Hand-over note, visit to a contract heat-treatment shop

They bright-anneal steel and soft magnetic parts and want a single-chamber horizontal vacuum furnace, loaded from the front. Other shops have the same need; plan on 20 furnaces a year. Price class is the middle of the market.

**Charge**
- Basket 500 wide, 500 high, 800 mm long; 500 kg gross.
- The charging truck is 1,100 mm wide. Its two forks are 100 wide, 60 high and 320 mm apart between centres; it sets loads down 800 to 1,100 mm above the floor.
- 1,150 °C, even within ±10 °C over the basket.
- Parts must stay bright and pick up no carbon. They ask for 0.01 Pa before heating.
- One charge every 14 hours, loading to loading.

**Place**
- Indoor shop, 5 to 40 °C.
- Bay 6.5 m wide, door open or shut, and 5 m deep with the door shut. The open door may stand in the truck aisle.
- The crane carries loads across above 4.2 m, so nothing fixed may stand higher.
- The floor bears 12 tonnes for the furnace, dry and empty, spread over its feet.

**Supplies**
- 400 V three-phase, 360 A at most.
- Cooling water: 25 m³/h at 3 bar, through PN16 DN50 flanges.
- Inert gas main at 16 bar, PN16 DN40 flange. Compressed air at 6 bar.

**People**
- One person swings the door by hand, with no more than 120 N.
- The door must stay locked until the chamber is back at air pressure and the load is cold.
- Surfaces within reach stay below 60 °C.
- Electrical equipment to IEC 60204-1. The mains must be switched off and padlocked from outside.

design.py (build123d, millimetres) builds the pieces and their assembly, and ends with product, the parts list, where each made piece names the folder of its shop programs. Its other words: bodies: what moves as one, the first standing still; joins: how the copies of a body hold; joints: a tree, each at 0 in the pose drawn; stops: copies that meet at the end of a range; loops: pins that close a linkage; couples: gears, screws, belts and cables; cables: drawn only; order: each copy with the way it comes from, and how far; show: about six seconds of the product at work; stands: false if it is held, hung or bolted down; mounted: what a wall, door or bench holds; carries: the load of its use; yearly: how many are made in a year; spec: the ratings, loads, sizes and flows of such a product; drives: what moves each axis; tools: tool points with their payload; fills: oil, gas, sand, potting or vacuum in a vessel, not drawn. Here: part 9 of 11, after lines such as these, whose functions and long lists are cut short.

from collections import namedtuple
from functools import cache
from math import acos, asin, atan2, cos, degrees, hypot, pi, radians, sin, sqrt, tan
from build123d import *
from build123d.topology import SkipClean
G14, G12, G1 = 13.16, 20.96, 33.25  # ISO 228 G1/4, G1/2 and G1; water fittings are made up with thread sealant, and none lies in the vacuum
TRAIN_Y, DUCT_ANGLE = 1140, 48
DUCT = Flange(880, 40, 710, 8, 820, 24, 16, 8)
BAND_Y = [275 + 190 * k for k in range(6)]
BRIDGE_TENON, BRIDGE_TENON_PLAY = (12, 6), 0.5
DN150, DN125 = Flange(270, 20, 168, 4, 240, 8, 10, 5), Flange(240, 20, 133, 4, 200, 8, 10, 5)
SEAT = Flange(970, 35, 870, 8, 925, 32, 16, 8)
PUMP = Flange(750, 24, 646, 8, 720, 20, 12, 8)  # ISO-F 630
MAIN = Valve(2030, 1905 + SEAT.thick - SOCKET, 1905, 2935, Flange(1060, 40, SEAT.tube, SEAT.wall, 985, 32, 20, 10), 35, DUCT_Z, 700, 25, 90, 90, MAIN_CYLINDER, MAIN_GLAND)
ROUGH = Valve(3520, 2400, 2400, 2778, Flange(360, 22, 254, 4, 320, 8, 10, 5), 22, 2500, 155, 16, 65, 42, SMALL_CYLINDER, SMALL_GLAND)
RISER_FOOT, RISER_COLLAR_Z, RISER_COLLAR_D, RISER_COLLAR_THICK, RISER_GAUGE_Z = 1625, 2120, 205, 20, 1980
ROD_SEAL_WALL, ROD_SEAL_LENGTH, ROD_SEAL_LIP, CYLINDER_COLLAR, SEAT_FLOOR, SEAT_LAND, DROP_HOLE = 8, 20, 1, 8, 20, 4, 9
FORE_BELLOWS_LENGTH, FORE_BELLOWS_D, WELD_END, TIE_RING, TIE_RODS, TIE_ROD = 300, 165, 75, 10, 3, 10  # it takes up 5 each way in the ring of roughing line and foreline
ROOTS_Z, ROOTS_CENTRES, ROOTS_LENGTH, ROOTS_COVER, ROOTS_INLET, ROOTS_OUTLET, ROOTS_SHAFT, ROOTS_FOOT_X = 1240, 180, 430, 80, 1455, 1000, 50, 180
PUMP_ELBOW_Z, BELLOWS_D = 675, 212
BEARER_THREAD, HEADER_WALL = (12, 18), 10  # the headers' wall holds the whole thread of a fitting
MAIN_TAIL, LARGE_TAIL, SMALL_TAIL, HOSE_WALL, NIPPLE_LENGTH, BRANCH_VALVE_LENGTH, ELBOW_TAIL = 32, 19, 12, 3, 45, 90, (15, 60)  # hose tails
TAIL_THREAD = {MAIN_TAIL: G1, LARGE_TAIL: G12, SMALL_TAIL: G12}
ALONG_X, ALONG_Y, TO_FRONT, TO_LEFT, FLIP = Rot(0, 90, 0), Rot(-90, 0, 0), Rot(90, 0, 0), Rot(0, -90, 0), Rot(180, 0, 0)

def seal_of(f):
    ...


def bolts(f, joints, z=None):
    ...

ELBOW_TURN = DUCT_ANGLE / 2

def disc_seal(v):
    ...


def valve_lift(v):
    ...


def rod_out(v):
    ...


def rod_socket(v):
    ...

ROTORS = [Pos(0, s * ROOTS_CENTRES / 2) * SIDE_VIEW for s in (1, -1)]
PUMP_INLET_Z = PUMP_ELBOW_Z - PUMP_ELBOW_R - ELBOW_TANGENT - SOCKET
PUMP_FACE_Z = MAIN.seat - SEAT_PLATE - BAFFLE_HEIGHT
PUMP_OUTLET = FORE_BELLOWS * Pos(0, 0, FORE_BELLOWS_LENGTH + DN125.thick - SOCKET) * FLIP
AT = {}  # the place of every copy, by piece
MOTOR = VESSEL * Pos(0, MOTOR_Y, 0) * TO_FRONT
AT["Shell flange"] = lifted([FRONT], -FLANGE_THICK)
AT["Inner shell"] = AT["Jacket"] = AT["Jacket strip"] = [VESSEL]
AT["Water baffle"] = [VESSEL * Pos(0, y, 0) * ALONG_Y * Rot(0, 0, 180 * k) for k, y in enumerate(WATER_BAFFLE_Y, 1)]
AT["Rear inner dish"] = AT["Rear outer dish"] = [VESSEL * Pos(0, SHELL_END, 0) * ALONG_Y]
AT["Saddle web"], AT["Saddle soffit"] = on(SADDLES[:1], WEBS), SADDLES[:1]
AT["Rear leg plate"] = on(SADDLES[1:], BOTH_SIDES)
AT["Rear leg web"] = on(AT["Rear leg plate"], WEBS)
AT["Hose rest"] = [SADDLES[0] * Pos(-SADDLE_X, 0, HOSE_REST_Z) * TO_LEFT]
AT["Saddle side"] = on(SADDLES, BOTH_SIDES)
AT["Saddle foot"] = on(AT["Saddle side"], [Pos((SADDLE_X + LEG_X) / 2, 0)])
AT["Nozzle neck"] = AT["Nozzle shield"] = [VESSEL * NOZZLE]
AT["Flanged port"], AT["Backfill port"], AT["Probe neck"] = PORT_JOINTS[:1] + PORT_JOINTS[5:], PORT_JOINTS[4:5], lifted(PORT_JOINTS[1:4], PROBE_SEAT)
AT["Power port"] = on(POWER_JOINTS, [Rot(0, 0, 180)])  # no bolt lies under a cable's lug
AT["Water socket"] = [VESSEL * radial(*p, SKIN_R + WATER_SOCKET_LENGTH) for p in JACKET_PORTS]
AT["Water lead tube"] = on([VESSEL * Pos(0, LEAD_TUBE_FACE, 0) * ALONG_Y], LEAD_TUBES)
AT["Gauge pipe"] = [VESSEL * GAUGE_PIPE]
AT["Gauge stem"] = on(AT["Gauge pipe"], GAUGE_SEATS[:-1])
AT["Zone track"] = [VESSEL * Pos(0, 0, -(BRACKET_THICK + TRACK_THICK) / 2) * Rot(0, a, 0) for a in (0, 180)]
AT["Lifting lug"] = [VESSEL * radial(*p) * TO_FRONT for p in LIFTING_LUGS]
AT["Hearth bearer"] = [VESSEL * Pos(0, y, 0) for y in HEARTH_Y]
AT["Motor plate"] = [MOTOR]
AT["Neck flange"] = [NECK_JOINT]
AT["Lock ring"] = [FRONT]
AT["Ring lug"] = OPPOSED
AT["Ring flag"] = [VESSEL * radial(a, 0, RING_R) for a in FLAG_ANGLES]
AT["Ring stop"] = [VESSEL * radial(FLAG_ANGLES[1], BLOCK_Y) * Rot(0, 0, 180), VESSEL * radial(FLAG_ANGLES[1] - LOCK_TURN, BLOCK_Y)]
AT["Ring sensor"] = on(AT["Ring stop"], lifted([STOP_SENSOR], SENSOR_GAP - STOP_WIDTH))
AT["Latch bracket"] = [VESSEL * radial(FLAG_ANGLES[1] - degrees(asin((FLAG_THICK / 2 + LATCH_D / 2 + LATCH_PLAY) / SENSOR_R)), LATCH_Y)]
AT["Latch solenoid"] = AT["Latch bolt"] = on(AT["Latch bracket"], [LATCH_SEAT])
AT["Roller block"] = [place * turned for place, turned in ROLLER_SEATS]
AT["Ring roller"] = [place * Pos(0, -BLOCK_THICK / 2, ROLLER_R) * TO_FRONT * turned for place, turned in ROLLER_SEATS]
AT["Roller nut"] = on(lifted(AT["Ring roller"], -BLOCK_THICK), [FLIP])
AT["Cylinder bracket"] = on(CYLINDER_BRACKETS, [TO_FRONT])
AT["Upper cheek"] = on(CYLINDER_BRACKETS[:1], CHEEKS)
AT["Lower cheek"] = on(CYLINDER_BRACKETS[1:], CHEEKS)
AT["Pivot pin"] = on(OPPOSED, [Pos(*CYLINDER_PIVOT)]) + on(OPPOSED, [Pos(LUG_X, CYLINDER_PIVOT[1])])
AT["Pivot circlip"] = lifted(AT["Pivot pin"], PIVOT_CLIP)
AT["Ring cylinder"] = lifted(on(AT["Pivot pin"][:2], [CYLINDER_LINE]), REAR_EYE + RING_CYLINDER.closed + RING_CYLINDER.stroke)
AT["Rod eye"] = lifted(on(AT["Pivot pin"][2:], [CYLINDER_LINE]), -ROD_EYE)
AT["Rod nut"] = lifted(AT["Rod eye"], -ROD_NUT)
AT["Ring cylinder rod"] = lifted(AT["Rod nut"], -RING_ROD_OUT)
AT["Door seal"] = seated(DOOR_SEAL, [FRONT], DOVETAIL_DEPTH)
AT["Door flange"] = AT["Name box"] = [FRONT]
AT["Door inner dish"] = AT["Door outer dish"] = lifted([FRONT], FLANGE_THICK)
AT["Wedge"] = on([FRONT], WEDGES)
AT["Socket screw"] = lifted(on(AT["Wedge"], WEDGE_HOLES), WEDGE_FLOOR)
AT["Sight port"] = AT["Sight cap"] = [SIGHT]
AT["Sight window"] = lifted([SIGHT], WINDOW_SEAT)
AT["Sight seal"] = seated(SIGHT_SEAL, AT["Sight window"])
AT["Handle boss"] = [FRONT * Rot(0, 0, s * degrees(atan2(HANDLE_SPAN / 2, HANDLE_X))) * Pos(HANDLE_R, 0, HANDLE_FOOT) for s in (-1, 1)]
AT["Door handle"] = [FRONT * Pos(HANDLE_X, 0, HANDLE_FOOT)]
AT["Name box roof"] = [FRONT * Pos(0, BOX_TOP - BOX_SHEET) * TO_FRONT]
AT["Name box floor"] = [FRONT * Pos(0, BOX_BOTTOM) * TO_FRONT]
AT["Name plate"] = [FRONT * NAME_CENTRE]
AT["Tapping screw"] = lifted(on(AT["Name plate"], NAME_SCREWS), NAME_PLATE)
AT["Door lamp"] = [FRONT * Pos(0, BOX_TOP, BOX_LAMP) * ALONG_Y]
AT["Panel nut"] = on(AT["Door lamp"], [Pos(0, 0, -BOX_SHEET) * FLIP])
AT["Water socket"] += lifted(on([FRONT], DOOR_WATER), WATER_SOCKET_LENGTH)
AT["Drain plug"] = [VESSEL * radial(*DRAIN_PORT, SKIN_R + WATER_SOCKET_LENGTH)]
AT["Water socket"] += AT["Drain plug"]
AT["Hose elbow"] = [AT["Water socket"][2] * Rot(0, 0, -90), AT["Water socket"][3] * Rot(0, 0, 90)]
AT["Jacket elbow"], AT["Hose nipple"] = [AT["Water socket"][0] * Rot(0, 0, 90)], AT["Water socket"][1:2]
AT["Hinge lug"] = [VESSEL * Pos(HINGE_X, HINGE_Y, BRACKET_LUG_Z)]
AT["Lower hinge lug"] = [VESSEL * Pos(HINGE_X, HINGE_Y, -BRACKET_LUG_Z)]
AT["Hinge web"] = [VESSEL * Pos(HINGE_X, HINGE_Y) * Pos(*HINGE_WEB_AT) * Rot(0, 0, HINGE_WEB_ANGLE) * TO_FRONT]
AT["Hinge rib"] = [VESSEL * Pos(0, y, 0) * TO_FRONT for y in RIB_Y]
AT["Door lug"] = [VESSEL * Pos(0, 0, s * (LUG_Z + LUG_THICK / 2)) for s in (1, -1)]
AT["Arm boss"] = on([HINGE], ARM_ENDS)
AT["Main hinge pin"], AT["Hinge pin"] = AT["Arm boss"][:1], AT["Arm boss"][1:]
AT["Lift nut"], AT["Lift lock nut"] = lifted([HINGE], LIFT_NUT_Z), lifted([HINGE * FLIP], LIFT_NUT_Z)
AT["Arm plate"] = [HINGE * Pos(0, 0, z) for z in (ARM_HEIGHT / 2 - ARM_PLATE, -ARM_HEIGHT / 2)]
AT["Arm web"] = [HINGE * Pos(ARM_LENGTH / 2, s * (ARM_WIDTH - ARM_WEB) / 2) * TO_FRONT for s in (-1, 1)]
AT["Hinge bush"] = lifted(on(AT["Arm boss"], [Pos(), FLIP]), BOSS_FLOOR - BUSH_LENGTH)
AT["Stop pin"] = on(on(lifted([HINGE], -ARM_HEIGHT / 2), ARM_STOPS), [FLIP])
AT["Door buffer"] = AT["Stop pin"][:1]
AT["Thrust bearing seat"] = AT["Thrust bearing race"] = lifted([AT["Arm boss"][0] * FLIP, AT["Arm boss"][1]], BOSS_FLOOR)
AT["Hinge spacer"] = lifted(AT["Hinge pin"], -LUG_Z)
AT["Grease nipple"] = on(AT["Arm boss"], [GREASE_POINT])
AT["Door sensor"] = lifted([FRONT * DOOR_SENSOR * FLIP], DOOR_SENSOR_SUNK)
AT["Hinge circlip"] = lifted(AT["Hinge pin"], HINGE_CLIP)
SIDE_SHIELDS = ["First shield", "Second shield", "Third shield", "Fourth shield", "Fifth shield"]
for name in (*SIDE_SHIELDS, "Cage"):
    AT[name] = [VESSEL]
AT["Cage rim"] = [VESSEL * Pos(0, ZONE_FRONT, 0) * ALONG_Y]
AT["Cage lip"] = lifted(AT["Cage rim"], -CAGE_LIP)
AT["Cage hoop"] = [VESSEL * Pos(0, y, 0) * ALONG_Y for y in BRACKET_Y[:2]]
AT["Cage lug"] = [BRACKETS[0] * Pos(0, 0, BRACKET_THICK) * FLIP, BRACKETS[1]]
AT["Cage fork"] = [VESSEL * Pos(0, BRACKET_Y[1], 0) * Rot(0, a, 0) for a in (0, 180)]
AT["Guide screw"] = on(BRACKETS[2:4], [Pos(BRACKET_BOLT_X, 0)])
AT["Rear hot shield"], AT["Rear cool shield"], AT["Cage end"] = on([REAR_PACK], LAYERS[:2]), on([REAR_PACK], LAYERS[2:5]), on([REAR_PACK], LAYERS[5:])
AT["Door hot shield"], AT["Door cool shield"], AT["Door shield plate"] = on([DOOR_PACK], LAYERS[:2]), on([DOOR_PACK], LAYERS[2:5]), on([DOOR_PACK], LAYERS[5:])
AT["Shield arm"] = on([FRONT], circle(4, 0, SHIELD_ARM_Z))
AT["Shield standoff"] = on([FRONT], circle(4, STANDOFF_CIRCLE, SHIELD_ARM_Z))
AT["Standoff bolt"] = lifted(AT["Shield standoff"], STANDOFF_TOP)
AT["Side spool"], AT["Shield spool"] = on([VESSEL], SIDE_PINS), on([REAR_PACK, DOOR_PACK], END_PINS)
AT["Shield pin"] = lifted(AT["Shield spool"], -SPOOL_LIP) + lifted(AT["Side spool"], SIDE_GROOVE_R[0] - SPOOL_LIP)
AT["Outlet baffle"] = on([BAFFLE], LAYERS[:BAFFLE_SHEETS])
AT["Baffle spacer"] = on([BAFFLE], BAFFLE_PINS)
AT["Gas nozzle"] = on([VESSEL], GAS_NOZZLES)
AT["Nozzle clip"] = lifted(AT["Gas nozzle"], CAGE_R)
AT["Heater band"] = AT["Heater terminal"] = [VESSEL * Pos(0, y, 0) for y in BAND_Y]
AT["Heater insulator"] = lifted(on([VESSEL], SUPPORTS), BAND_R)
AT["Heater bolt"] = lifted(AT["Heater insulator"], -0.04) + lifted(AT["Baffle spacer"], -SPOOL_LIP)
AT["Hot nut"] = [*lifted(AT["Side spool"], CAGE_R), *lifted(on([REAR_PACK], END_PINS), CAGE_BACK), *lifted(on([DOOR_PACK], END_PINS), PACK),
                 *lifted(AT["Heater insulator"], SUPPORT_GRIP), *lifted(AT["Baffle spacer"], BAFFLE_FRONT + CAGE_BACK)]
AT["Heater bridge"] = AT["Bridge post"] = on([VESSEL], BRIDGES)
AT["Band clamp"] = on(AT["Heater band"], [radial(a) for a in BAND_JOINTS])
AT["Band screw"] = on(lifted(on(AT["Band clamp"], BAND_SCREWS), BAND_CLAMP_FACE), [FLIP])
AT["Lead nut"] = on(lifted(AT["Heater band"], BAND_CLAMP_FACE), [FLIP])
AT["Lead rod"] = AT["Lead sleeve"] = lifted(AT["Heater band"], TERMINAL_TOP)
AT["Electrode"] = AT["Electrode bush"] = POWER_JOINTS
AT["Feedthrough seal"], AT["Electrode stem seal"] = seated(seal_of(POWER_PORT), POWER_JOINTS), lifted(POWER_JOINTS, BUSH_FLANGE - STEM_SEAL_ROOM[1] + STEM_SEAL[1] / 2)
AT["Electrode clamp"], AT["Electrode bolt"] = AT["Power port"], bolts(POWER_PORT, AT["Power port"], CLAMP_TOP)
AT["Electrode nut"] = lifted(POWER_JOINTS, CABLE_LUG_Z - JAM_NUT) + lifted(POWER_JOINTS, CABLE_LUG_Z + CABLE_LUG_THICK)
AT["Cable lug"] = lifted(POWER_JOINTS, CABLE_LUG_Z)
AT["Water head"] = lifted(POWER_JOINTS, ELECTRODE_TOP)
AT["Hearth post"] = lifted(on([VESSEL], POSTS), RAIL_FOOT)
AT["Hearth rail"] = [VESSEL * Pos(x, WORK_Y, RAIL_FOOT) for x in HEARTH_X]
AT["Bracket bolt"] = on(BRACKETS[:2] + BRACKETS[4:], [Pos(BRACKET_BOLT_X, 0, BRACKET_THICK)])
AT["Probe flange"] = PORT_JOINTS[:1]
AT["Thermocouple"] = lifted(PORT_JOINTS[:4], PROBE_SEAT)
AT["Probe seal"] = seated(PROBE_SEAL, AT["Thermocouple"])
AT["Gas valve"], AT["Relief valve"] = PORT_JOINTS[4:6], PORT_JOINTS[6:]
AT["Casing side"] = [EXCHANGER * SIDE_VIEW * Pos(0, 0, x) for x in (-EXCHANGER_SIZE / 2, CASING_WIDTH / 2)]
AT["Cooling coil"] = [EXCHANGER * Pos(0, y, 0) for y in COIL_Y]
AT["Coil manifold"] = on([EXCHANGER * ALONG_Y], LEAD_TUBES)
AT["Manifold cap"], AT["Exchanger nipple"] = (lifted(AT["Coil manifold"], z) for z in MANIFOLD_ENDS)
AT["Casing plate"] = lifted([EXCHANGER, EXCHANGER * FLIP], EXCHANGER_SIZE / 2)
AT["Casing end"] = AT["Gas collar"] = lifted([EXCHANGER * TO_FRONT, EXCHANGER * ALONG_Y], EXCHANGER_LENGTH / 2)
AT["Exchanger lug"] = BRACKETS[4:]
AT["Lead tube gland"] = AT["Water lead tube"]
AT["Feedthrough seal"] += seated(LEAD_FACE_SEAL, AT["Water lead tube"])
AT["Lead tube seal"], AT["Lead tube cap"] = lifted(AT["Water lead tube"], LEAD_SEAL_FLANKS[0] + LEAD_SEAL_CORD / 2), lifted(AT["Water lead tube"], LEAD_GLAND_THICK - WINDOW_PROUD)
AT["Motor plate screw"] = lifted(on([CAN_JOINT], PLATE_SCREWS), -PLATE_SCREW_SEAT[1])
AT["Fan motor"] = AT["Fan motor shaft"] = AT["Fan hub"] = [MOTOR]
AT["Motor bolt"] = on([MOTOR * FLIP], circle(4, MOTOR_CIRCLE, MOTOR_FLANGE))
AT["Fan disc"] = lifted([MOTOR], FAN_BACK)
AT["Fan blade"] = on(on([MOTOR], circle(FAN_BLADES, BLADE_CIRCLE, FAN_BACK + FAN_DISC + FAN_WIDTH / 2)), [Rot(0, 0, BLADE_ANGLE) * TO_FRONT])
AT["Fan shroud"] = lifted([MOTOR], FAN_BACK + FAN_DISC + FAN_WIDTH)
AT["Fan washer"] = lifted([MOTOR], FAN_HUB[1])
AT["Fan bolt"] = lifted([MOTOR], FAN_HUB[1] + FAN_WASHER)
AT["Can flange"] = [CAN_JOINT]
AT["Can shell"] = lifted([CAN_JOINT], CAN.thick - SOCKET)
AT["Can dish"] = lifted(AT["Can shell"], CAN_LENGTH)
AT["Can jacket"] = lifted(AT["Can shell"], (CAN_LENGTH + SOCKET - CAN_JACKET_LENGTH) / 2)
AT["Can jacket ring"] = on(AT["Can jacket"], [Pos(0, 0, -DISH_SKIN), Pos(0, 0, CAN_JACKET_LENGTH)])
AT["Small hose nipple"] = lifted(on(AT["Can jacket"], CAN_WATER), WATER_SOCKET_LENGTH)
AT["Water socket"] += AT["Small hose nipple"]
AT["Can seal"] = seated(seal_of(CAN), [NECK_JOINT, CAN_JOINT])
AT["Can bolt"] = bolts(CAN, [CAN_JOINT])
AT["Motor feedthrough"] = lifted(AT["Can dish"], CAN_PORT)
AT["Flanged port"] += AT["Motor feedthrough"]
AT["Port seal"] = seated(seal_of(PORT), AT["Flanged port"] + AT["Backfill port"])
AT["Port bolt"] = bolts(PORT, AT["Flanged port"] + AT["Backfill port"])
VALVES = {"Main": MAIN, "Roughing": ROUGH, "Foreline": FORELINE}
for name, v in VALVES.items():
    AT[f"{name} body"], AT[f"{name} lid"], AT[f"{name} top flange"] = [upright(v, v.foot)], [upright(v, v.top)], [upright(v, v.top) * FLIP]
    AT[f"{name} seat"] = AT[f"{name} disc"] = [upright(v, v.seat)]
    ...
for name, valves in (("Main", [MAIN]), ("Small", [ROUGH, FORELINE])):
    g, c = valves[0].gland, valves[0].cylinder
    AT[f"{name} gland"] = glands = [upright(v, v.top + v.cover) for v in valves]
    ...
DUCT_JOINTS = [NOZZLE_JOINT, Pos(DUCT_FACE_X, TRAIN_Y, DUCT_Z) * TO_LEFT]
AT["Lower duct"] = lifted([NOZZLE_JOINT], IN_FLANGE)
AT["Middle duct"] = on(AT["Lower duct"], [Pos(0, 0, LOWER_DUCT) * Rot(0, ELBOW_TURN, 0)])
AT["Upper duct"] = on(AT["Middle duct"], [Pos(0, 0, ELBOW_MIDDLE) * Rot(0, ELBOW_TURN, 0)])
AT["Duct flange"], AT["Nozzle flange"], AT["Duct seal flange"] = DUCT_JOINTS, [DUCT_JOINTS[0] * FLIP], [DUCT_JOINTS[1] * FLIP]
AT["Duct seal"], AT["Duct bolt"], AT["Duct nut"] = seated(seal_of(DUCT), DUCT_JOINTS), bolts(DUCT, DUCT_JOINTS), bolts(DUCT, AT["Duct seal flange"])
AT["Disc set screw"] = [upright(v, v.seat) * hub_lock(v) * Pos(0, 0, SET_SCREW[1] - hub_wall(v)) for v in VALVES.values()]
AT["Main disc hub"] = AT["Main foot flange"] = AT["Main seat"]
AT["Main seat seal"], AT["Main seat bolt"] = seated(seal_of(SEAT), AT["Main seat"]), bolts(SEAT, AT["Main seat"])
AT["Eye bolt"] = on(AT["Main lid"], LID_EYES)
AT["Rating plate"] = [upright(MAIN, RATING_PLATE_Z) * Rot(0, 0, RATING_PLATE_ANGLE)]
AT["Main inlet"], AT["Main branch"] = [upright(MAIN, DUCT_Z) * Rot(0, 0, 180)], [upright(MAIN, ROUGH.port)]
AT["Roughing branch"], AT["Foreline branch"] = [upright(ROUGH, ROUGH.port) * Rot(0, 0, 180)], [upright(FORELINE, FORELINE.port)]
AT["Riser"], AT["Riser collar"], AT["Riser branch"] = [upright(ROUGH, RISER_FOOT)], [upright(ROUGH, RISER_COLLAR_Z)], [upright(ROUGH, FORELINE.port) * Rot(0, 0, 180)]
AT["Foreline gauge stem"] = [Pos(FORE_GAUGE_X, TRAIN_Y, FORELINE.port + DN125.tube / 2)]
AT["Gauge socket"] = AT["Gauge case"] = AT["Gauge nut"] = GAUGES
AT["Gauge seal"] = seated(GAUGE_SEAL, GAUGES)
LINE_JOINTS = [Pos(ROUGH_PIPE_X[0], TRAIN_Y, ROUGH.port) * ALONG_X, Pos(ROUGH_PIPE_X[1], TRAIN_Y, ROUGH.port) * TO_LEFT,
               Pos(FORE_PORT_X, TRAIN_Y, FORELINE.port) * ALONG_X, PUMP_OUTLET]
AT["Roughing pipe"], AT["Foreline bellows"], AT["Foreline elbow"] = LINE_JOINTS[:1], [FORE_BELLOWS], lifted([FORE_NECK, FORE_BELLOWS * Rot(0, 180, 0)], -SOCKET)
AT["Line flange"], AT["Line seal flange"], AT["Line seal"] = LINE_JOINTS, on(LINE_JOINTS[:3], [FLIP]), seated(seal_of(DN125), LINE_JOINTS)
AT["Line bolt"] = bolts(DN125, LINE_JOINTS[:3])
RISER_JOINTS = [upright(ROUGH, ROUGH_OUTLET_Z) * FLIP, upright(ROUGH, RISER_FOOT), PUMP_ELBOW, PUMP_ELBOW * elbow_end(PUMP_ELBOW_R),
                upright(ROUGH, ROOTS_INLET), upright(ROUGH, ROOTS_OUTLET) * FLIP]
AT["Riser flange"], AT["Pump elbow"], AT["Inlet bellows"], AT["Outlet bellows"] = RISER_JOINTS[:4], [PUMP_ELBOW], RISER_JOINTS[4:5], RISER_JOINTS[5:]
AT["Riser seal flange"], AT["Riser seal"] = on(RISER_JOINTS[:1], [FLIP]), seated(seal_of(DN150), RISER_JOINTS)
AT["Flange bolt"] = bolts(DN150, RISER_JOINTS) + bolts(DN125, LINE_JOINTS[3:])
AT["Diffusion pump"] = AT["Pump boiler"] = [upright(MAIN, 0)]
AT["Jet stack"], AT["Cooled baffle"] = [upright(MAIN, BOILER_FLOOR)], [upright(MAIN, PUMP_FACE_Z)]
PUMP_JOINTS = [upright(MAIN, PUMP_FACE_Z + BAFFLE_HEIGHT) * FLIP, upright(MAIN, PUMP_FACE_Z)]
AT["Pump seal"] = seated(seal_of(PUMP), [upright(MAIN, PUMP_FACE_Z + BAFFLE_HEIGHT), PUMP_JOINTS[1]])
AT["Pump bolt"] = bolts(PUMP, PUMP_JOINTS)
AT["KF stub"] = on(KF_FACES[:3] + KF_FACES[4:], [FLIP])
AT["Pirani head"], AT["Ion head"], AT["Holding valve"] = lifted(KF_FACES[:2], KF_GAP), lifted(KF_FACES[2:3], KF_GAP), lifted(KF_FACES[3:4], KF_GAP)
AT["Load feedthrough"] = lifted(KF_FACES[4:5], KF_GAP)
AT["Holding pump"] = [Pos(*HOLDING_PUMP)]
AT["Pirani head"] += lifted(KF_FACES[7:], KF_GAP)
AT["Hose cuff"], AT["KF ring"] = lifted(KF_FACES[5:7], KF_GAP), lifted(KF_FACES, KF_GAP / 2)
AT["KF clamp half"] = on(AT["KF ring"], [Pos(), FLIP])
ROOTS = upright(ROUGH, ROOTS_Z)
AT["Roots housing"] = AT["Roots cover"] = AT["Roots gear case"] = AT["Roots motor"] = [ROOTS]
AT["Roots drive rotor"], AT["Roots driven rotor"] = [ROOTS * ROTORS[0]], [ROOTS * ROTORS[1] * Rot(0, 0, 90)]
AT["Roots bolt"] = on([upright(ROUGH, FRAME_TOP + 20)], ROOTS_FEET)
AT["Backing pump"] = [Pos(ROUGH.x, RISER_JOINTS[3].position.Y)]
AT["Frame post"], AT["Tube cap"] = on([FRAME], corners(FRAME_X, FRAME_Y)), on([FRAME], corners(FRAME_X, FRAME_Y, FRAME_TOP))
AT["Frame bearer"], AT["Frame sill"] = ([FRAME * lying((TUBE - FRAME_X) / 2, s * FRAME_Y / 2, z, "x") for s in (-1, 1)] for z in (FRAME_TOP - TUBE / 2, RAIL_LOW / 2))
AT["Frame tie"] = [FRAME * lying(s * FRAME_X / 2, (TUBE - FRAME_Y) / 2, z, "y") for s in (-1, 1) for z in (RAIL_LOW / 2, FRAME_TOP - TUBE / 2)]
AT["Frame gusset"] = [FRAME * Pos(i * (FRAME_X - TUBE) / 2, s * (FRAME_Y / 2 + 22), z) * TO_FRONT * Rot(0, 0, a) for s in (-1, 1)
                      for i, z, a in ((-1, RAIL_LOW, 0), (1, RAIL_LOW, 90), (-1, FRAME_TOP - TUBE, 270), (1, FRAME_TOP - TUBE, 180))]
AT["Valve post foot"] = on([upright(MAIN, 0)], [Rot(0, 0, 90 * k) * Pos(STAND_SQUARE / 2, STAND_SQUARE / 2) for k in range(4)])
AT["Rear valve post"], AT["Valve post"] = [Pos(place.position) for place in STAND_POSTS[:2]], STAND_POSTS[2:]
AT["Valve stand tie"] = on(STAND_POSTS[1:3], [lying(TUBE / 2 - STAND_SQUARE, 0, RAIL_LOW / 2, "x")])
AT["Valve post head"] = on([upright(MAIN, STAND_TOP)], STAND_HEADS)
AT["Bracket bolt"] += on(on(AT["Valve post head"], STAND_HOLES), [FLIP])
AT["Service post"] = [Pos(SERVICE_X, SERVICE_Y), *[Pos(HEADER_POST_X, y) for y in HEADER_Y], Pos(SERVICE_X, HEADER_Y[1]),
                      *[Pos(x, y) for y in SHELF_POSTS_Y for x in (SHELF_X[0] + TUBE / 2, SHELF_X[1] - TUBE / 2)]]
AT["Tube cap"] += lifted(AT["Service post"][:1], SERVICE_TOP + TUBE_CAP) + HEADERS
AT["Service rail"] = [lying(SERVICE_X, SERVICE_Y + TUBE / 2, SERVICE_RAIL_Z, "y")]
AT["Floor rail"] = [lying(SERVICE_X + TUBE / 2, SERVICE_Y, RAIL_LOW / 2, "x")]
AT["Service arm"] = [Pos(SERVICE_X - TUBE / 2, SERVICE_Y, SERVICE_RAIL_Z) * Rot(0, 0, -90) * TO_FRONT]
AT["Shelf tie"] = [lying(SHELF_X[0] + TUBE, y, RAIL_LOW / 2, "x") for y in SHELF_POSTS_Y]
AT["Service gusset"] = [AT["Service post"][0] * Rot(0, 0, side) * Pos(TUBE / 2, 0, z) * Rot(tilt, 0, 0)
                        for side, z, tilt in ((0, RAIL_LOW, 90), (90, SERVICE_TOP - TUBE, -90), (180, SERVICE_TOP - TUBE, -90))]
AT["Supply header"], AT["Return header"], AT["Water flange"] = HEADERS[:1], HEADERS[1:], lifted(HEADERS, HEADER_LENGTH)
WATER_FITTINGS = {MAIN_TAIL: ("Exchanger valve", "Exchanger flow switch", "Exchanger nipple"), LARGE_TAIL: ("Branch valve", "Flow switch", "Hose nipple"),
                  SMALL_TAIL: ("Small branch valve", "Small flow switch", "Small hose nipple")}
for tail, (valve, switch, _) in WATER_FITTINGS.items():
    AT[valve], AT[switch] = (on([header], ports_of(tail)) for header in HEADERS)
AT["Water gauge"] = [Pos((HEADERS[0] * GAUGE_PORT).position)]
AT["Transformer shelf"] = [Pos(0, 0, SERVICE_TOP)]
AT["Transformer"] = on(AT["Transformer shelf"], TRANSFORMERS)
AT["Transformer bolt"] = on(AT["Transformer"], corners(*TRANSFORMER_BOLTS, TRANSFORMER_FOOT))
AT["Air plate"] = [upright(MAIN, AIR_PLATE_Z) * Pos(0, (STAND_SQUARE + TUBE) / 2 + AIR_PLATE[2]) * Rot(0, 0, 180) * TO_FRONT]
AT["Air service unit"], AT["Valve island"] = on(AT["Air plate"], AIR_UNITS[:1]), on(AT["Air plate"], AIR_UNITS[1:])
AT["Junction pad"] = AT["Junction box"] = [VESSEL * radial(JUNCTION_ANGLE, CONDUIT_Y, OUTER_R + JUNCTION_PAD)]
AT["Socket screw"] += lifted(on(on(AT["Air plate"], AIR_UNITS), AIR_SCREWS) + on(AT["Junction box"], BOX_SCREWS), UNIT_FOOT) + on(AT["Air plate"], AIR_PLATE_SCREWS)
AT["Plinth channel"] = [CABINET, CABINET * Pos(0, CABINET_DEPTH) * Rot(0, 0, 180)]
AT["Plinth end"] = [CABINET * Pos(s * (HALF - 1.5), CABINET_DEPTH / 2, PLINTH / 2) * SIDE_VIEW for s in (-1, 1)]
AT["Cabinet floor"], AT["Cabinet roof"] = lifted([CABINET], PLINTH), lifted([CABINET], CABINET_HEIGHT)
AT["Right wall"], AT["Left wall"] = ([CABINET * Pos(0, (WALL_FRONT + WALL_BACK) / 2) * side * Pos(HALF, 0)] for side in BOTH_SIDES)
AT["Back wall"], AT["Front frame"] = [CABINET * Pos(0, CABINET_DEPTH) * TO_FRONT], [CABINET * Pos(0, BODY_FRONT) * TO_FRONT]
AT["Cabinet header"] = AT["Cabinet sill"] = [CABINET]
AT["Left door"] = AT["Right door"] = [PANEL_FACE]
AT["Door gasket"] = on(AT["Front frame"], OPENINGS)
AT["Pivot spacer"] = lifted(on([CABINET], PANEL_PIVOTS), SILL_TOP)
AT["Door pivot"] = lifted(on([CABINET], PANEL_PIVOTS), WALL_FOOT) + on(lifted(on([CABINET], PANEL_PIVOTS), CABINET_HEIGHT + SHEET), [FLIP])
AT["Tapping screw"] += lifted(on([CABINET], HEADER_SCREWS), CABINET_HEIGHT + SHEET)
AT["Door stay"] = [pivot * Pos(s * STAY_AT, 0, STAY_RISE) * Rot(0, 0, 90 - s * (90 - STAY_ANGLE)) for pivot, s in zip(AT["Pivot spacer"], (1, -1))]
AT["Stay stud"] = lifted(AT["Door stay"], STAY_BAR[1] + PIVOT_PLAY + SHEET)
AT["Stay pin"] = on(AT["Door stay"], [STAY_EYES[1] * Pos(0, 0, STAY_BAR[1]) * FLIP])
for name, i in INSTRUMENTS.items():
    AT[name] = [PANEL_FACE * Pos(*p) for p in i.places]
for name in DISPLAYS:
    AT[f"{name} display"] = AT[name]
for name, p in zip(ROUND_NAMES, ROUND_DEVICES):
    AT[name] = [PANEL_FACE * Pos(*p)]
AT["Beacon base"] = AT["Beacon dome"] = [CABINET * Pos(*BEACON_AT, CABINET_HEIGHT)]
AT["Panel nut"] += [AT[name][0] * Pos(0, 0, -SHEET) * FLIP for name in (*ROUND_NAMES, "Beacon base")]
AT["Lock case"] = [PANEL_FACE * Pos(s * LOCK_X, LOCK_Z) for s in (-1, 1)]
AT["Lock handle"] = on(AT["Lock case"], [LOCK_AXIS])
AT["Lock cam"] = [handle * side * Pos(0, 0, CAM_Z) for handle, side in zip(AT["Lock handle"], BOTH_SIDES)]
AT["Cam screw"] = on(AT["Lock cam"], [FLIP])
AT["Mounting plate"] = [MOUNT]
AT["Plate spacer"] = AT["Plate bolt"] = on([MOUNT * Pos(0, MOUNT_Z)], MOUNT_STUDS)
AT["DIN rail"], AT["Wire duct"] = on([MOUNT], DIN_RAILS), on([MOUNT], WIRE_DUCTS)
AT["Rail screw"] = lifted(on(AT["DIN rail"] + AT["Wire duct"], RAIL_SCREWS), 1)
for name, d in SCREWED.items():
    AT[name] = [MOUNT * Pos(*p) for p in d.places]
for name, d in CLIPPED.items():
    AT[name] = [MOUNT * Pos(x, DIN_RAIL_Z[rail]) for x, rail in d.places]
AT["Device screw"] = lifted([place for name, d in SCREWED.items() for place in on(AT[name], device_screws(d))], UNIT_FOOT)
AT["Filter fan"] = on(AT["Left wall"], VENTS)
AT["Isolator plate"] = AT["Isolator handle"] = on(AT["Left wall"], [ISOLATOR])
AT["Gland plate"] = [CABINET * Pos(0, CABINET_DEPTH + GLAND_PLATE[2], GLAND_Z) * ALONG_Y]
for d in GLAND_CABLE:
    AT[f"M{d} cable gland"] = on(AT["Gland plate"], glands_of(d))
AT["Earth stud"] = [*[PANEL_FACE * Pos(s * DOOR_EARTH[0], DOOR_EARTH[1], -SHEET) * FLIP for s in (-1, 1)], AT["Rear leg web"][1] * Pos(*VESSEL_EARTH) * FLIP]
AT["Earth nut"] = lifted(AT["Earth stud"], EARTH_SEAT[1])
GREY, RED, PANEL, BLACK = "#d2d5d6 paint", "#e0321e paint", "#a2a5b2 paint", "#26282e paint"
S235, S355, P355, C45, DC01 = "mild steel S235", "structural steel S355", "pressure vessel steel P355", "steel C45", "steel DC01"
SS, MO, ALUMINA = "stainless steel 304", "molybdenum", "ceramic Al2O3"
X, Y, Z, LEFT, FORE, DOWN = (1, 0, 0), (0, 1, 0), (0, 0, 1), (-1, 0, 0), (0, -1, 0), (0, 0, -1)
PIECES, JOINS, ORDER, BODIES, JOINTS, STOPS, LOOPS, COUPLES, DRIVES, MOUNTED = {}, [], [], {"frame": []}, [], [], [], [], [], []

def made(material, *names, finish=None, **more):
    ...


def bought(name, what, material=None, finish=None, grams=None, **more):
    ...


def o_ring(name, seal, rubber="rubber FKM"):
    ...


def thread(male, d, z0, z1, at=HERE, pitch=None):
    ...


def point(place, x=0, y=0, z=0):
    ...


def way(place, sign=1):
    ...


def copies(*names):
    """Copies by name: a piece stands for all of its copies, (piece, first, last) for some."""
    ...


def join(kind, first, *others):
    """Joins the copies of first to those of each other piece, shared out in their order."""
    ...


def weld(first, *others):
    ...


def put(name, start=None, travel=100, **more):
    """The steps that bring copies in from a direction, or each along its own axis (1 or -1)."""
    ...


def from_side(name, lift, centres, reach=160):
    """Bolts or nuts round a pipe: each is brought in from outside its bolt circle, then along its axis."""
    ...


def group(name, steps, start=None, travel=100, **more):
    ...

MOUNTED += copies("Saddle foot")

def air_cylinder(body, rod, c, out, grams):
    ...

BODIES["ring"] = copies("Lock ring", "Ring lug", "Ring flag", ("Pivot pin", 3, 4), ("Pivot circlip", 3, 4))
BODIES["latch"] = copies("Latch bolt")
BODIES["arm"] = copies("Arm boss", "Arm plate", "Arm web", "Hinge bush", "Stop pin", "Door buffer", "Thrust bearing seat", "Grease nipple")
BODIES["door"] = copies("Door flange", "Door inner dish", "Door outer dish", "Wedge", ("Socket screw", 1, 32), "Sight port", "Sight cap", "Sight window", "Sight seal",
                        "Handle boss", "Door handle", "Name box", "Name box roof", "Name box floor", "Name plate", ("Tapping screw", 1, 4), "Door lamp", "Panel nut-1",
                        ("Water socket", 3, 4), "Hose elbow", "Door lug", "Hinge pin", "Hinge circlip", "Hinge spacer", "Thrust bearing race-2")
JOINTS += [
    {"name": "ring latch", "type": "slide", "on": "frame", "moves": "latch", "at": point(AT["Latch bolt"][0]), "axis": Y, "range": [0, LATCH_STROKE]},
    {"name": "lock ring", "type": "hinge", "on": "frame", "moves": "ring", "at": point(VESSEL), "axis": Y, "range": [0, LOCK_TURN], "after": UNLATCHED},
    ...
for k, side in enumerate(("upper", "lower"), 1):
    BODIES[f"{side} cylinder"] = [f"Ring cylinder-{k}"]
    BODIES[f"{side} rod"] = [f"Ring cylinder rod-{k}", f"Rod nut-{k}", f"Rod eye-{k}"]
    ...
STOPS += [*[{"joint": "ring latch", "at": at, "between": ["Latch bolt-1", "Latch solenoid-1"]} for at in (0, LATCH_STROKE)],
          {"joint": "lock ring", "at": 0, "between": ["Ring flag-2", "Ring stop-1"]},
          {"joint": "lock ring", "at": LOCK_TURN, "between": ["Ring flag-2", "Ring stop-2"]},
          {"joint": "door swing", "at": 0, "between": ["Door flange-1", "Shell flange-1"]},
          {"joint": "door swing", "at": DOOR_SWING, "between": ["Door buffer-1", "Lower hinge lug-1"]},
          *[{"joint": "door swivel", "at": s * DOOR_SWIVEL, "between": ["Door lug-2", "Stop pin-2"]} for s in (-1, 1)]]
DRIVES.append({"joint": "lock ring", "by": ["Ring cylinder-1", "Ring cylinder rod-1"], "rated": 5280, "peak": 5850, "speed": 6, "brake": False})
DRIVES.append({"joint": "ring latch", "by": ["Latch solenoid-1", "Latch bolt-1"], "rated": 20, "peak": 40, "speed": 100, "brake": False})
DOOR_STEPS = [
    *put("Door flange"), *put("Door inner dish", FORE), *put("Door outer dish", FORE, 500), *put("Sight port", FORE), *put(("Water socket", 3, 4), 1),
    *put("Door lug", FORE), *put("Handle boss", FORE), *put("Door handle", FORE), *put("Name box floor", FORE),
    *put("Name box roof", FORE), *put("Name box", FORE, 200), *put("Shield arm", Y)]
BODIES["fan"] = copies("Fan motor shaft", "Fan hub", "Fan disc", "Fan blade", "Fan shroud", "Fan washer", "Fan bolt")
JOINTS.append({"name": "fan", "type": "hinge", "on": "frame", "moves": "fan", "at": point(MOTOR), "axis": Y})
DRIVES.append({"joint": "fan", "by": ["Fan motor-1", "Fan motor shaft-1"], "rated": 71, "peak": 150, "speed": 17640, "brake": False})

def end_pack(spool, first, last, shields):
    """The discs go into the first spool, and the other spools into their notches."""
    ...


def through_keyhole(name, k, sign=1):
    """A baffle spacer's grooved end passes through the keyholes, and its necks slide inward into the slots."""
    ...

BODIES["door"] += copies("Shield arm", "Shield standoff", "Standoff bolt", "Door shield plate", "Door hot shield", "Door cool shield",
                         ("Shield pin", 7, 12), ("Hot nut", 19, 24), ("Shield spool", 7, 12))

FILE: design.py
COOLING_STEPS = [
    *group("exchanger", [*put("Casing side"), *put("Casing plate", 1), *put("Casing end", 1), *put("Gas collar", 1), *put("Exchanger lug", Z, 400),
                         *[step for name in copies("Cooling coil") for step in put(name, X, 750)], *put("Coil manifold", X), *put("Manifold cap", FORE)], FORE, 2800),
    *put(("Bracket bolt", 3, 6), Z, 40), *put("Guide screw", Z, 40), *put(("Feedthrough seal", 7, 8), Y),
    *[step for k in (1, 2) for step in group(f"lead tube gland {k}", [*put(f"Lead tube gland-{k}"), *put(f"Lead tube seal-{k}", Y)], Y)],
    *put("Lead tube cap", Y), *put("Exchanger nipple", Y), *put("Can seal-1", Y),
    *group("fan unit", [*put("Motor plate"), *put(["Fan motor", "Fan motor shaft"], Y, 150), *from_side("Motor bolt", 45, [MOTOR], 80),
                        *group("fan wheel", [*put("Fan hub"), *put("Fan disc", FORE), *put("Fan blade", FORE), *put("Fan shroud", FORE)], FORE, 150),
                        *put("Fan washer", FORE, 150), *put("Fan bolt", FORE, 150)], Y, 300),
    *put("Motor plate screw", Y), *put("Can seal-2", Y, 650),
    *group("motor can", [*put("Can shell"), *put("Can jacket ring-1", FORE), *put("Can jacket", Y, 600), *put("Can jacket ring-2", Y), *put(("Water socket", 6, 7), 1),
                         *put("Can flange", FORE), *put("Can dish", Y), *put("Flanged port-4", Y)], Y, 650),
    *put("Can bolt", Y), *put("Small hose nipple", 1)]
HOT_ZONE_STEPS = [
    *group("hot zone", [
        *put("Cage"), *put("Cage hoop-1", FORE), *put("Cage hoop-2", Y, 150), *put(["Cage lug-1", "Cage fork-1"], X), *put(["Cage lug-2", "Cage fork-2"], LEFT),
        *put("Cage end", Y), *put("Cage rim", FORE), *put("Cage lip", FORE),
        *group("rear shields", end_pack("Shield spool", 1, 6, ["Rear hot shield", "Rear cool shield"]), FORE, 1300), *put(("Shield pin", 1, 6), FORE, 1300), *put(("Hot nut", 13, 18), Y),
        *group("side shields", [*put(("Side spool", 7, 12)), *put(SIDE_SHIELDS, FORE), *put(("Side spool", 1, 6), FORE)], FORE, 1300),
        *put(("Shield pin", 13, 24), -1), *put(("Hot nut", 1, 12), 1),
        *group("baffle pack", [*put("Baffle spacer-1"), *through_keyhole("Outlet baffle", 1, -1), *through_keyhole("Baffle spacer-2", 2), *through_keyhole("Baffle spacer-3", 3)], FORE, 1300),
        *put(("Heater bolt", 25, 27), FORE, 1300), *put(("Hot nut", 49, 51), Y),
        *put("Gas nozzle", -1), *put("Nozzle clip", 1), *put("Bridge post", Z),
        *[step for k in (3, 2, 1) for step in group(f"heater zone {k}", [
            *put(f"Heater bridge-{k}"), *put(("Heater band", 2 * k - 1, 2 * k), Z), *put(("Heater terminal", 2 * k - 1, 2 * k), Z),
            *put(("Band clamp", 4 * k - 3, 4 * k), -1), *put(("Band screw", 8 * k - 7, 8 * k), 1)], path=[[0, 0, BRIDGE_TENON[1] + 1], [0, -1300, 0]])],
        *put("Heater insulator", 1, 150), *put(("Heater bolt", 1, 24), -1, 150), *put(("Hot nut", 25, 48), 1), *put("Lead sleeve", Z)], FORE, 1600),
    *put(("Bracket bolt", 1, 2), Z, 40), *put("Hearth post", path=[[0, 0, 330], [0, -1400, 0]]), *put("Hearth rail", path=[[0, 0, 40], [0, -1400, 0]]),
    *put(("Feedthrough seal", 1, 6), Z), *put("Electrode bush", Z), *put("Electrode stem seal", Z),
    *[step for k in range(1, len(BAND_Y) + 1) for step in group(f"lead-in {k}", [*put(f"Electrode-{k}"), *put(f"Lead rod-{k}", DOWN)], Z, 450)],
    *put("Electrode clamp", Z, 150), *put("Electrode bolt", Z), *put("Lead nut", path=[[0, 0, -40], [0, -1400, 0]]),
    *put(("Electrode nut", 1, 6), Z), *put("Cable lug", Z), *put(("Electrode nut", 7, 12), Z), *put("Water head", Z, 250),
    *put("Port seal", 1), *put(["Probe flange", "Gas valve", "Relief valve", "Motor feedthrough"], 1, 150),
    *[{**step, "path": [*step["path"], [8 * v for v in step["path"][0]]]} for step in from_side("Port bolt", 37, AT["Flanged port"] + AT["Backfill port"], 15)],
    *put("Probe seal", 1), *put("Thermocouple", 1, 520), *put(["Jacket elbow", "Hose nipple", "Drain plug"], 1)]
DOOR_STEPS += [
    *group("door shields", [*put("Door shield plate"), *put("Shield standoff", FORE), *group("door discs", end_pack("Shield spool", 7, 12, ["Door hot shield", "Door cool shield"]), Y),
                            *put(("Shield pin", 7, 12), Y), *put(("Hot nut", 19, 24), FORE)], Y),
    *[step for k, p in enumerate(AT["Standoff bolt"], 1)
      for step in put(f"Standoff bolt-{k}", path=[[0, -32, 0], [80 * v for v in way(p * ALONG_Y)], [230 * v for v in way(p * ALONG_X)], [0, 300, 0]])]]


# Vacuum train
made(S235, "Lower duct", "Middle duct", "Upper duct", "Duct flange", "Duct seal flange", "Nozzle flange", "Main foot flange", "Main inlet", "Line flange", "Line seal flange",
     "Riser flange", "Riser seal flange", "Riser", "Riser branch", "Riser collar", "Roughing pipe", "Frame post", "Frame bearer", "Frame sill", "Frame tie", "Frame gusset", "Tube cap",
     "Valve post", "Rear valve post", "Valve post foot", "Valve stand tie", "Valve post head", *[f"{name} {piece}" for name in VALVES for piece in ("body", "lid", "top flange", "seat", "branch")])
made(S235, "Main gland", "Small gland", finish=RED)
made(SS, "Main disc", "Foreline gauge stem")
made("brass C260", "Rating plate", finish="#b08a78 paint")
# Air, not the cylinder's end, presses each disc down; a tenth of its force bends the long rod until the disc lies flat on its seat.
for (name, v), holder, grams in zip(VALVES.items(), ("Main disc hub", "Roughing disc", "Foreline disc"), ((26000, 16000), (2800, 2300), (2800, 1700))):
    top = v.disc_thick + v.hub_height
    made(SS, holder, threads=thread(False, v.cylinder.thread, top, top - rod_socket(v)[1], pitch=v.cylinder.pitch))
    air_cylinder(f"{name} cylinder", f"{name} rod", v.cylinder, rod_out(v), grams)
    o_ring(f"{name} lid seal", seal_of(v.lid))
    o_ring(f"{name} disc seal", disc_seal(v))
    weld(f"{name} body", f"{name} top flange", f"{name} branch", "Main foot flange" if v is MAIN else f"{name} seat")
    joint, c = f"{name.lower()} valve", v.cylinder
    BODIES[f"{name.lower()} disc"] = copies(*{f"{name} disc": 0, holder: 0}, f"{name} disc seal", f"{name} rod", f"Disc set screw-{list(VALVES).index(name) + 1}")
    JOINTS.append({"name": joint, "type": "slide", "on": "frame", "moves": f"{name.lower()} disc", "at": point(AT[f"{name} cylinder"][0]), "axis": Z, "range": [0, valve_lift(v)]})
    STOPS += [{"joint": joint, "at": 0, "between": [f"{name} disc-1", f"{name} seat-1"]}, {"joint": joint, "at": valve_lift(v), "between": [f"{name} rod-1", f"{name} cylinder-1"]}]
    DRIVES.append({"joint": joint, "by": [f"{name} cylinder-1", f"{name} rod-1"], "rated": round(0.6 * pi * (c.bore ** 2 - c.rod ** 2) / 4),
                   "peak": round(0.6 * pi * c.bore ** 2 / 4), "speed": 150 if v is MAIN else 200, "brake": False})
for name, v in (("Main", MAIN), ("Small", ROUGH)):
    o_ring(f"{name} gland seal", v.gland.seal)
    bought(f"{name} rod seal", f"double-lip vacuum rod seal {v.cylinder.rod} x {v.cylinder.rod + 2 * ROD_SEAL_WALL} x {ROD_SEAL_LENGTH}", "rubber FKM", "black rubber")
    bought(f"{name} rod bush", "wrapped composite bush {} x {} x {}".format(v.cylinder.rod, *v.gland.bush), "mild steel strip with sintered bronze and PTFE lining", "tin-plated steel")
    join("press", f"{name} rod bush", f"{name} gland")
for name, f in (("Duct seal", DUCT), ("Main seat seal", SEAT), ("Line seal", DN125), ("Riser seal", DN150), ("Pump seal", PUMP)):
    o_ring(name, seal_of(f))
for name, what in {"Main gland bolt": "ISO4017 M12x65", "Small gland bolt": "ISO4017 M8x65", "Main cylinder screw": "ISO4762 M16x55", "Small cylinder screw": "ISO4762 M10x35",
                   "Main lid bolt": "ISO4017 M20x100", "Small lid bolt": "ISO4017 M10x40", "Duct bolt": "ISO4017 M16x110", "Duct nut": "ISO4032 M16",
                   "Main seat bolt": "ISO4017 M16x55", "Line bolt": "ISO4017 M10x50", "Flange bolt": "ISO4017 M10x35", "Pump bolt": "ISO4017 M12x40",
                   "Disc set screw": "ISO4026 M8x20"}.items():
    bought(name, what)
bought("Roots bolt", "self-locking serrated flange bolt M12 x 35, class 10.9", "steel", "blackened steel", 52, threads=thread(True, 12, 0, -35))
bought("Eye bolt", "eye bolt DIN580 M16, 700 kg", "forged steel C15E", GREY, 280, threads=thread(True, 16, 0, -22))


def tapped(f, *faces):
    return thread(False, f.bolt, 0, f.thick, bolts(f, faces, 0))


bought("Foreline elbow", "butt-weld elbow 133 x 4, short radius", S235, GREY)
bought("Foreline bellows", f"stainless compensator DN125 x {FORE_BELLOWS_LENGTH} with weld ends and three tie rods on spherical washers", SS, GREY, 9000)
bought("Pump elbow", "butt-weld elbow 168 x 4, short radius", S235, GREY)
for name, length in (("Inlet bellows", RISER_FOOT - ROOTS_INLET), ("Outlet bellows", ROOTS_OUTLET - PUMP_ELBOW_Z)):
    bought(name, f"flanged stainless compensator DN150 x {length}", SS, GREY, 11000 + 10 * length, threads=tapped(DN150, Pos(0, 0, length) * FLIP))
bought("KF stub", "weld stub KF25 x 70", SS, "stainless")
bought("KF ring", "centering ring KF25 with FKM O-ring", SS, "stainless", 15)
bought("KF clamp half", "clamp KF25", "aluminium", "anodised aluminium", 35)
bought("Pirani head", "vacuum gauge KF25, Pirani, 24 V 1 W", "aluminium", "light grey paint", 120)
bought("Ion head", "vacuum gauge KF25, hot ion, 24 V 16 W", "aluminium", "light grey paint", 450)
bought("Load feedthrough", "thermocouple feedthrough KF25, two pairs type N", SS, "stainless", 130)
bought("Holding valve", "block-body KF25 angle valve, 50 x 50, pneumatic, spring shuts", "aluminium", "anodised aluminium", 500)
bought("Hose cuff", "end of the corrugated holding hose, KF25", SS, "stainless", 60)
bought("Holding pump", "two-stage holding pump 4 l/s, KF25, 0.55 kW 400 V", "cast iron", "grey paint", 27000)
bought("Backing pump", "water-cooled oil-sealed rotary pump 70 l/s, 5.5 kW 400 V, with motor, belt guard and base", "cast iron", "#582f3c paint", 340000,
       threads=tapped(DN150, Pos(0, 0, PUMP_INLET_Z) * ALONG_Y))
bought("Cooled baffle", "water-cooled chevron baffle ISO-F 630", SS, "stainless", 95000)
DIFFUSION = "oil diffusion pump ISO-F 630, 18000 l/s, 10 kW 400 V, with thermal cut-out"
bought("Diffusion pump", DIFFUSION, S235, GREY, 250000,
       threads=tapped(PUMP, Pos(0, 0, PUMP_FACE_Z) * FLIP) + tapped(DN125, Pos(-MAIN.x, -TRAIN_Y, 0) * PUMP_OUTLET * FLIP))
bought("Jet stack", DIFFUSION, "aluminium", "anodised aluminium", 14000)
bought("Pump boiler", DIFFUSION, SS, "stainless", 40000)
BLOWER = "Roots blower 580 l/s with timing gearbox and motor, 7.5 kW, 1450 rpm, 400 V"
bought("Roots housing", BLOWER, "cast iron", GREY, 140000, threads=tapped(DN150, Pos(0, 0, ROOTS_INLET - ROOTS_Z) * FLIP, Pos(0, 0, ROOTS_OUTLET - ROOTS_Z)))
for name, grams in (("Roots cover", 60000), ("Roots gear case", 35000), ("Roots motor", 60000)):
    bought(name, BLOWER, "cast iron", GREY, grams)
bought("Roots drive rotor", BLOWER, "ductile iron", "steel", 75000)
bought("Roots driven rotor", BLOWER, "ductile iron", "steel", 55000)
weld("Nozzle flange", "Nozzle neck")
weld("Main inlet", "Duct seal flange", "Main body")
weld("Lower duct", "Duct flange-1", "Middle duct")
weld("Upper duct", "Duct flange-2", "Middle duct")
weld("Main disc", "Main disc hub")
for k, name in enumerate(VALVES, 1):
    weld(f"{name} branch", f"Line seal flange-{k}")
for k, (name, head) in enumerate((("Upper duct", "Pirani head-1"), ("Riser", "Pirani head-2"), ("Main body", "Ion head-1")), 1):
    weld(name, f"KF stub-{k}")
    join("clamp", ("KF clamp half", 2 * k - 1, 2 * k), f"KF stub-{k}", head)
join("clamp", ("KF clamp half", 7, 8), "Diffusion pump", "Holding valve")
join("clamp", ("KF clamp half", 9, 10), "KF stub-4", "Load feedthrough")

join("clamp", ("KF clamp half", 11, 12), "Holding valve", "Hose cuff-1")
join("clamp", ("KF clamp half", 13, 14), "Holding pump", "Hose cuff-2")
join("clamp", ("KF clamp half", 15, 16), "Diffusion pump", "Pirani head-3")
join("glue", "Rating plate", "Main body")
weld("Roughing seat", "Riser seal flange")
weld("Foreline elbow-1", "Foreline seat", "Foreline elbow-2")
weld("Roughing pipe", ("Line flange", 1, 2))
weld("Riser", ("Riser flange", 1, 2), "Riser collar", "Riser branch")
weld("Riser branch", "Line flange-3", "Foreline gauge stem")
weld("Foreline gauge stem", "Gauge socket-6")
weld("Foreline bellows", "Foreline elbow-2", "Line flange-4")
weld("Pump elbow", ("Riser flange", 3, 4))
weld("Frame post", ("Tube cap", 1, 4))
for k in (1, 2):
    for i in (0, 1):
        weld(f"Frame post-{k + 2 * i}", f"Frame bearer-{k}", f"Frame sill-{k}", ("Frame tie", 2 * i + 1, 2 * i + 2), f"Frame gusset-{4 * k - 3 + i}", f"Frame gusset-{4 * k - 1 + i}")
    weld(f"Frame sill-{k}", ("Frame gusset", 4 * k - 3, 4 * k - 2))
    weld(f"Frame bearer-{k}", ("Frame gusset", 4 * k - 1, 4 * k))
for k, name in enumerate(copies("Rear valve post", "Valve post"), 1):
    weld(name, f"Valve post head-{k}", f"Valve post foot-{k}")
# The right rear post has no tie: with the valve slung from its eye bolts it is unbolted, and pump and baffle come out between its neighbours, 778 apart.
weld("Valve stand tie-1", "Rear valve post-2", "Valve post-1")
weld("Valve stand tie-2", "Valve post")
MOUNTED += copies("Valve post foot", "Frame tie-1", "Frame tie-3", "Backing pump", "Holding pump")
BODIES["drive rotor"], BODIES["driven rotor"] = copies("Roots drive rotor"), copies("Roots driven rotor")
JOINTS += [{"name": name, "type": "hinge", "on": "frame", "moves": body, "at": point(ROOTS * place), "axis": X}
           for name, body, place in zip(("blower", "blower follower"), ("drive rotor", "driven rotor"), ROTORS)]
COUPLES.append({"follows": "blower follower", "drive": "blower", "ratio": -1, "between": ["Roots driven rotor-1", "Roots drive rotor-1"], "unit": True})
DRIVES.append({"joint": "blower", "by": ["Roots motor-1", "Roots drive rotor-1"], "rated": 49, "peak": 100, "speed": 8700, "brake": False})


def flange_bolts(joint):
    """Beside an elbow the bolts come in across its plane; under the blower, from below its frame."""
    names, centre = ("Flange bolt", 8 * joint - 7, 8 * joint), (RISER_JOINTS + LINE_JOINTS[3:])[joint - 1]
    steps = from_side(names, 37, [centre], 60)
    for step in steps:
        x, y = (1 if v > 0 else -1 for v in step["path"][1][:2])
        if joint in (3, 4):
            step["path"][1:] = [[95 * x, 0, 0], [0, -400, 0]]
        elif joint == 6:
            step["path"][1:] = [[0, 40 * y, 0], [0, 0, -120], [0, 220 * y, 0]]
        elif joint == 7:
            step["path"][1:] = [[0, 200 * y, 0]]
    return steps


def valve_head(name, size, k):
    """Cylinder, gland, lid and disc are built aside and lowered into the body."""
    v = VALVES[name]
    steps = [*put([f"{name} cylinder", f"{name} rod"]), *put(f"{size} rod seal-{k}", DOWN, 1100),
             *group(f"{name.lower()} gland", [*put(f"{size} gland-{k}"), *put(f"{size} rod bush-{k}", DOWN)], DOWN, 1100),
             *put((f"{size} cylinder screw", 4 * k - 3, 4 * k), DOWN), *put(f"{size} gland seal-{k}", DOWN, 1100), *put(f"{name} lid", DOWN, 1100),
             *put((f"{size} gland bolt", v.gland.count * (k - 1) + 1, v.gland.count * k), Z),
             *(group("main poppet", [*put("Main disc"), *put("Main disc hub", Z)], DOWN) if v is MAIN else put(f"{name} disc", DOWN)), *put(f"{name} disc seal", DOWN),
             *put(f"Disc set screw-{list(VALVES).index(name) + 1}", X, 40)]
    return [*put(f"{name} lid seal", Z), *group(f"{name.lower()} head", steps, Z, v.top - v.seat + 50),
            *put((f"{size} lid bolt", v.lid.count * (k - 1) + 1, v.lid.count * k), Z, 110)]


def small_body(name, side, k, outlet):
    return [*put(f"{name} body"), *put(f"{name} branch", side), *put(f"Line seal flange-{k}", side), *put(f"{name} seat", DOWN), *put(outlet, DOWN),
            *put(f"{name} top flange", Z)]


def pump_bolts(joint):
    """They come in between the stand's posts."""
    steps = from_side(("Pump bolt", PUMP.count * (joint - 1) + 1, PUMP.count * joint), 45, PUMP_JOINTS)
    for step in steps:
        x, y, _ = step["path"][1]
        step["path"][1] = [x, 0, 0] if abs(x) > abs(y) else [0, y, 0]
    return steps


PAST_POSTS = [[0, 0, -30], [900, 900, 0]]
TRAIN_STEPS = [
    *group("valve stand", [*put(["Rear valve post-2", "Valve post"]), *put("Valve stand tie-1", DOWN), *put("Valve stand tie-2", DOWN), *put(("Valve post foot", 2, 4), DOWN), *put(("Valve post head", 2, 4), Z)], X, 300),
    *put("Main seat", Z), *put(("Bracket bolt", 9, 14), DOWN, 40),
    *group("baffle", [*put("Cooled baffle"), *put("Pump seal-1", Z)], path=PAST_POSTS), *pump_bolts(1),
    *group("diffusion pump", [*put(["Diffusion pump", "Jet stack", "Pump boiler"]), *put("Pump seal-2", Z)], path=PAST_POSTS), *pump_bolts(2),
    *group("loose post", [*put("Rear valve post-1"), *put("Valve post foot-1", DOWN), *put("Valve post head-1", Z)], Y, 300),
    *put(("Bracket bolt", 7, 8), DOWN, 40), *put("Main seat seal", Z),
    *group("main valve body", [*put("Main body"), *put("Main inlet", LEFT, 300), *put("Duct seal flange", LEFT), *put("Main branch", X), *put("Line seal flange-1", X),
                               *put("KF stub-3", Y), *put("Main foot flange", DOWN), *put("Main top flange", Z)], Z),
    *from_side("Main seat bolt", 58, AT["Main seat"], 100), *put("Duct seal", 1, 30),
    *group("duct", [*put("Middle duct"), *put("Lower duct", -1), *put("Upper duct", 1), *put("Duct flange", -1), *put("KF stub-1", Z)], way(Rot(0, -ELBOW_TURN, 0)), 1500),
    *from_side("Duct bolt", 112, DUCT_JOINTS, 60), *from_side("Duct nut", 32, DUCT_JOINTS, 60),
    *valve_head("Main", "Main", 1), *put("Eye bolt", Z), *put("Rating plate", FORE),
    *group("blower frame", [*put(("Frame post", 1, 2)), *put(("Frame tie", 1, 2), LEFT), *put(["Frame bearer", "Frame sill"], X), *put(("Frame post", 3, 4), X),
                            *put(("Frame tie", 3, 4), X), *put(("Frame gusset", 1, 4), FORE), *put(("Frame gusset", 5, 8), Y), *put(("Tube cap", 1, 4), Z)], X, 300),
    *put(["Roots housing", "Roots cover", "Roots gear case", "Roots motor", "Roots drive rotor", "Roots driven rotor"], Z, 300), *put("Roots bolt", Z, 35),
    *put("Riser seal-6", DOWN, 20), *put("Outlet bellows", DOWN, 200), *flange_bolts(6), *put("Riser seal-3", DOWN, 20),
    *group("pump bend", [*put("Pump elbow"), *put(("Riser flange", 3, 4), -1)], path=[[0, 0, -30], [0, -600, 0]]), *flange_bolts(3),
    *put("Riser seal-4", Y), *put("Backing pump", Y, 300), *flange_bolts(4), *put("Riser seal-5", Z), *put("Inlet bellows", Z), *flange_bolts(5), *put("Riser seal-2", Z),
    *put("Line seal-4", Z), *group("foreline valve body", [*small_body("Foreline", X, 3, "Foreline elbow-1"), *put("Foreline elbow-2", LEFT), *put("Foreline bellows", DOWN),
                                                           *put("Line flange-4", DOWN)], path=[[0, 0, 30], [0, -600, 0]]),
    *flange_bolts(7), *valve_head("Foreline", "Small", 2), *put("Line seal-3", X),
    *group("riser", [*put("Riser"), *put("Riser collar", Z, 300), *put(("Riser flange", 1, 2), -1), *put("Riser branch", LEFT), *put("Line flange-3", LEFT),
                     *put("Foreline gauge stem", Z), *put("Gauge socket-6", Z), *put("KF stub-2", Y)], way(Rot(0, 45, 0)), 500),
    *flange_bolts(2), *put("Line seal-1", X), *group("roughing line", [*put("Roughing pipe"), *put(("Line flange", 1, 2), -1)], X, 50),
    *put("Line seal-2", X), *put("Riser seal-1", Z), *group("roughing valve body", small_body("Roughing", LEFT, 2, "Riser seal flange"), way(Rot(0, 45, 0)), 500),
    *flange_bolts(1), *from_side("Line bolt", 52, LINE_JOINTS[:3], 50), *valve_head("Roughing", "Small", 1),
    *put("Holding pump", Z, 300), *put([("KF ring", 1, 5), "KF ring-8"], 1), *put(["Pirani head", "Ion head", "Holding valve", "Load feedthrough"], 1),
    *put(("KF ring", 6, 7), 1), *put("Hose cuff", 1),
    *[step for k, p in enumerate(AT["KF clamp half"], 1) for step in put(f"KF clamp half-{k}", way(p * ALONG_Y), 60)]]


# Services
made(S235, "Service post", "Service rail", "Floor rail", "Service arm", "Shelf tie", "Service gusset", "Supply header", "Return header", "Water flange",
     "Transformer shelf", "Air plate", "Junction pad")
for tail, (valve, switch, nipple) in WATER_FITTINGS.items():
    d, size, grams = TAIL_THREAD[tail], *(("G1", 550) if tail == MAIN_TAIL else ("G1/2", 220))
    bought(valve, f"ball valve {size} with push-lock hose tail {tail}", "brass", "nickel plated", grams, threads=thread(True, d, 0, -HEADER_WALL))
    bought(switch, f"in-line flow switch {size} with push-lock hose tail {tail}, reed contact 24 V", "brass", "nickel plated", grams + 60, threads=thread(True, d, 0, -HEADER_WALL))
    bought(nipple, f"push-lock hose nipple {size} x {tail}", SS, "stainless", grams // 3, threads=thread(True, d, 0, -12))
bought("Water gauge", "contact pressure gauge 100, G1/4 below", SS, "light grey paint", 625, threads=thread(True, G14, 0, -11))
bought("Transformer", "water-cooled furnace transformer 50 kVA, 400 V to 25 V 2000 A, with terminal hoods", "steel and copper", "grey paint", 175000)
bought("Transformer bolt", "ISO4017 M12x25")
bought("Air service unit", "lockable hand valve, filter, regulator and soft-start solenoid dump valve G1/2, 6 bar, 24 V 3 W", "aluminium", "dark grey paint", 1800)
bought("Valve island", "valve island, eight 5/2 solenoid valves, one of 2900 l/min and seven of 700, 24 V 1 W, sixteen inputs", "aluminium", "anodised aluminium", 1800)
bought("Junction box", "terminal box 120 x 160 x 70, IP65, 24 terminals", "aluminium", "grey paint", 1100)
weld("Junction pad", "Jacket")
weld("Service post-1", "Tube cap-5", "Service rail", "Floor rail", "Service arm", "Service gusset")
weld("Floor rail", "Service gusset-1")
weld("Service rail", "Service post-4", "Service gusset-2", "Supply header")
weld("Service arm", "Service gusset-3")
weld(("Service post", 5, 8), "Transformer shelf", "Shelf tie")
weld("Supply header", "Service post-2", "Tube cap-6", "Water flange-1")
weld("Return header", ("Service post", 3, 4), "Tube cap-7", "Water flange-2")
MOUNTED += copies("Floor rail", "Shelf tie")
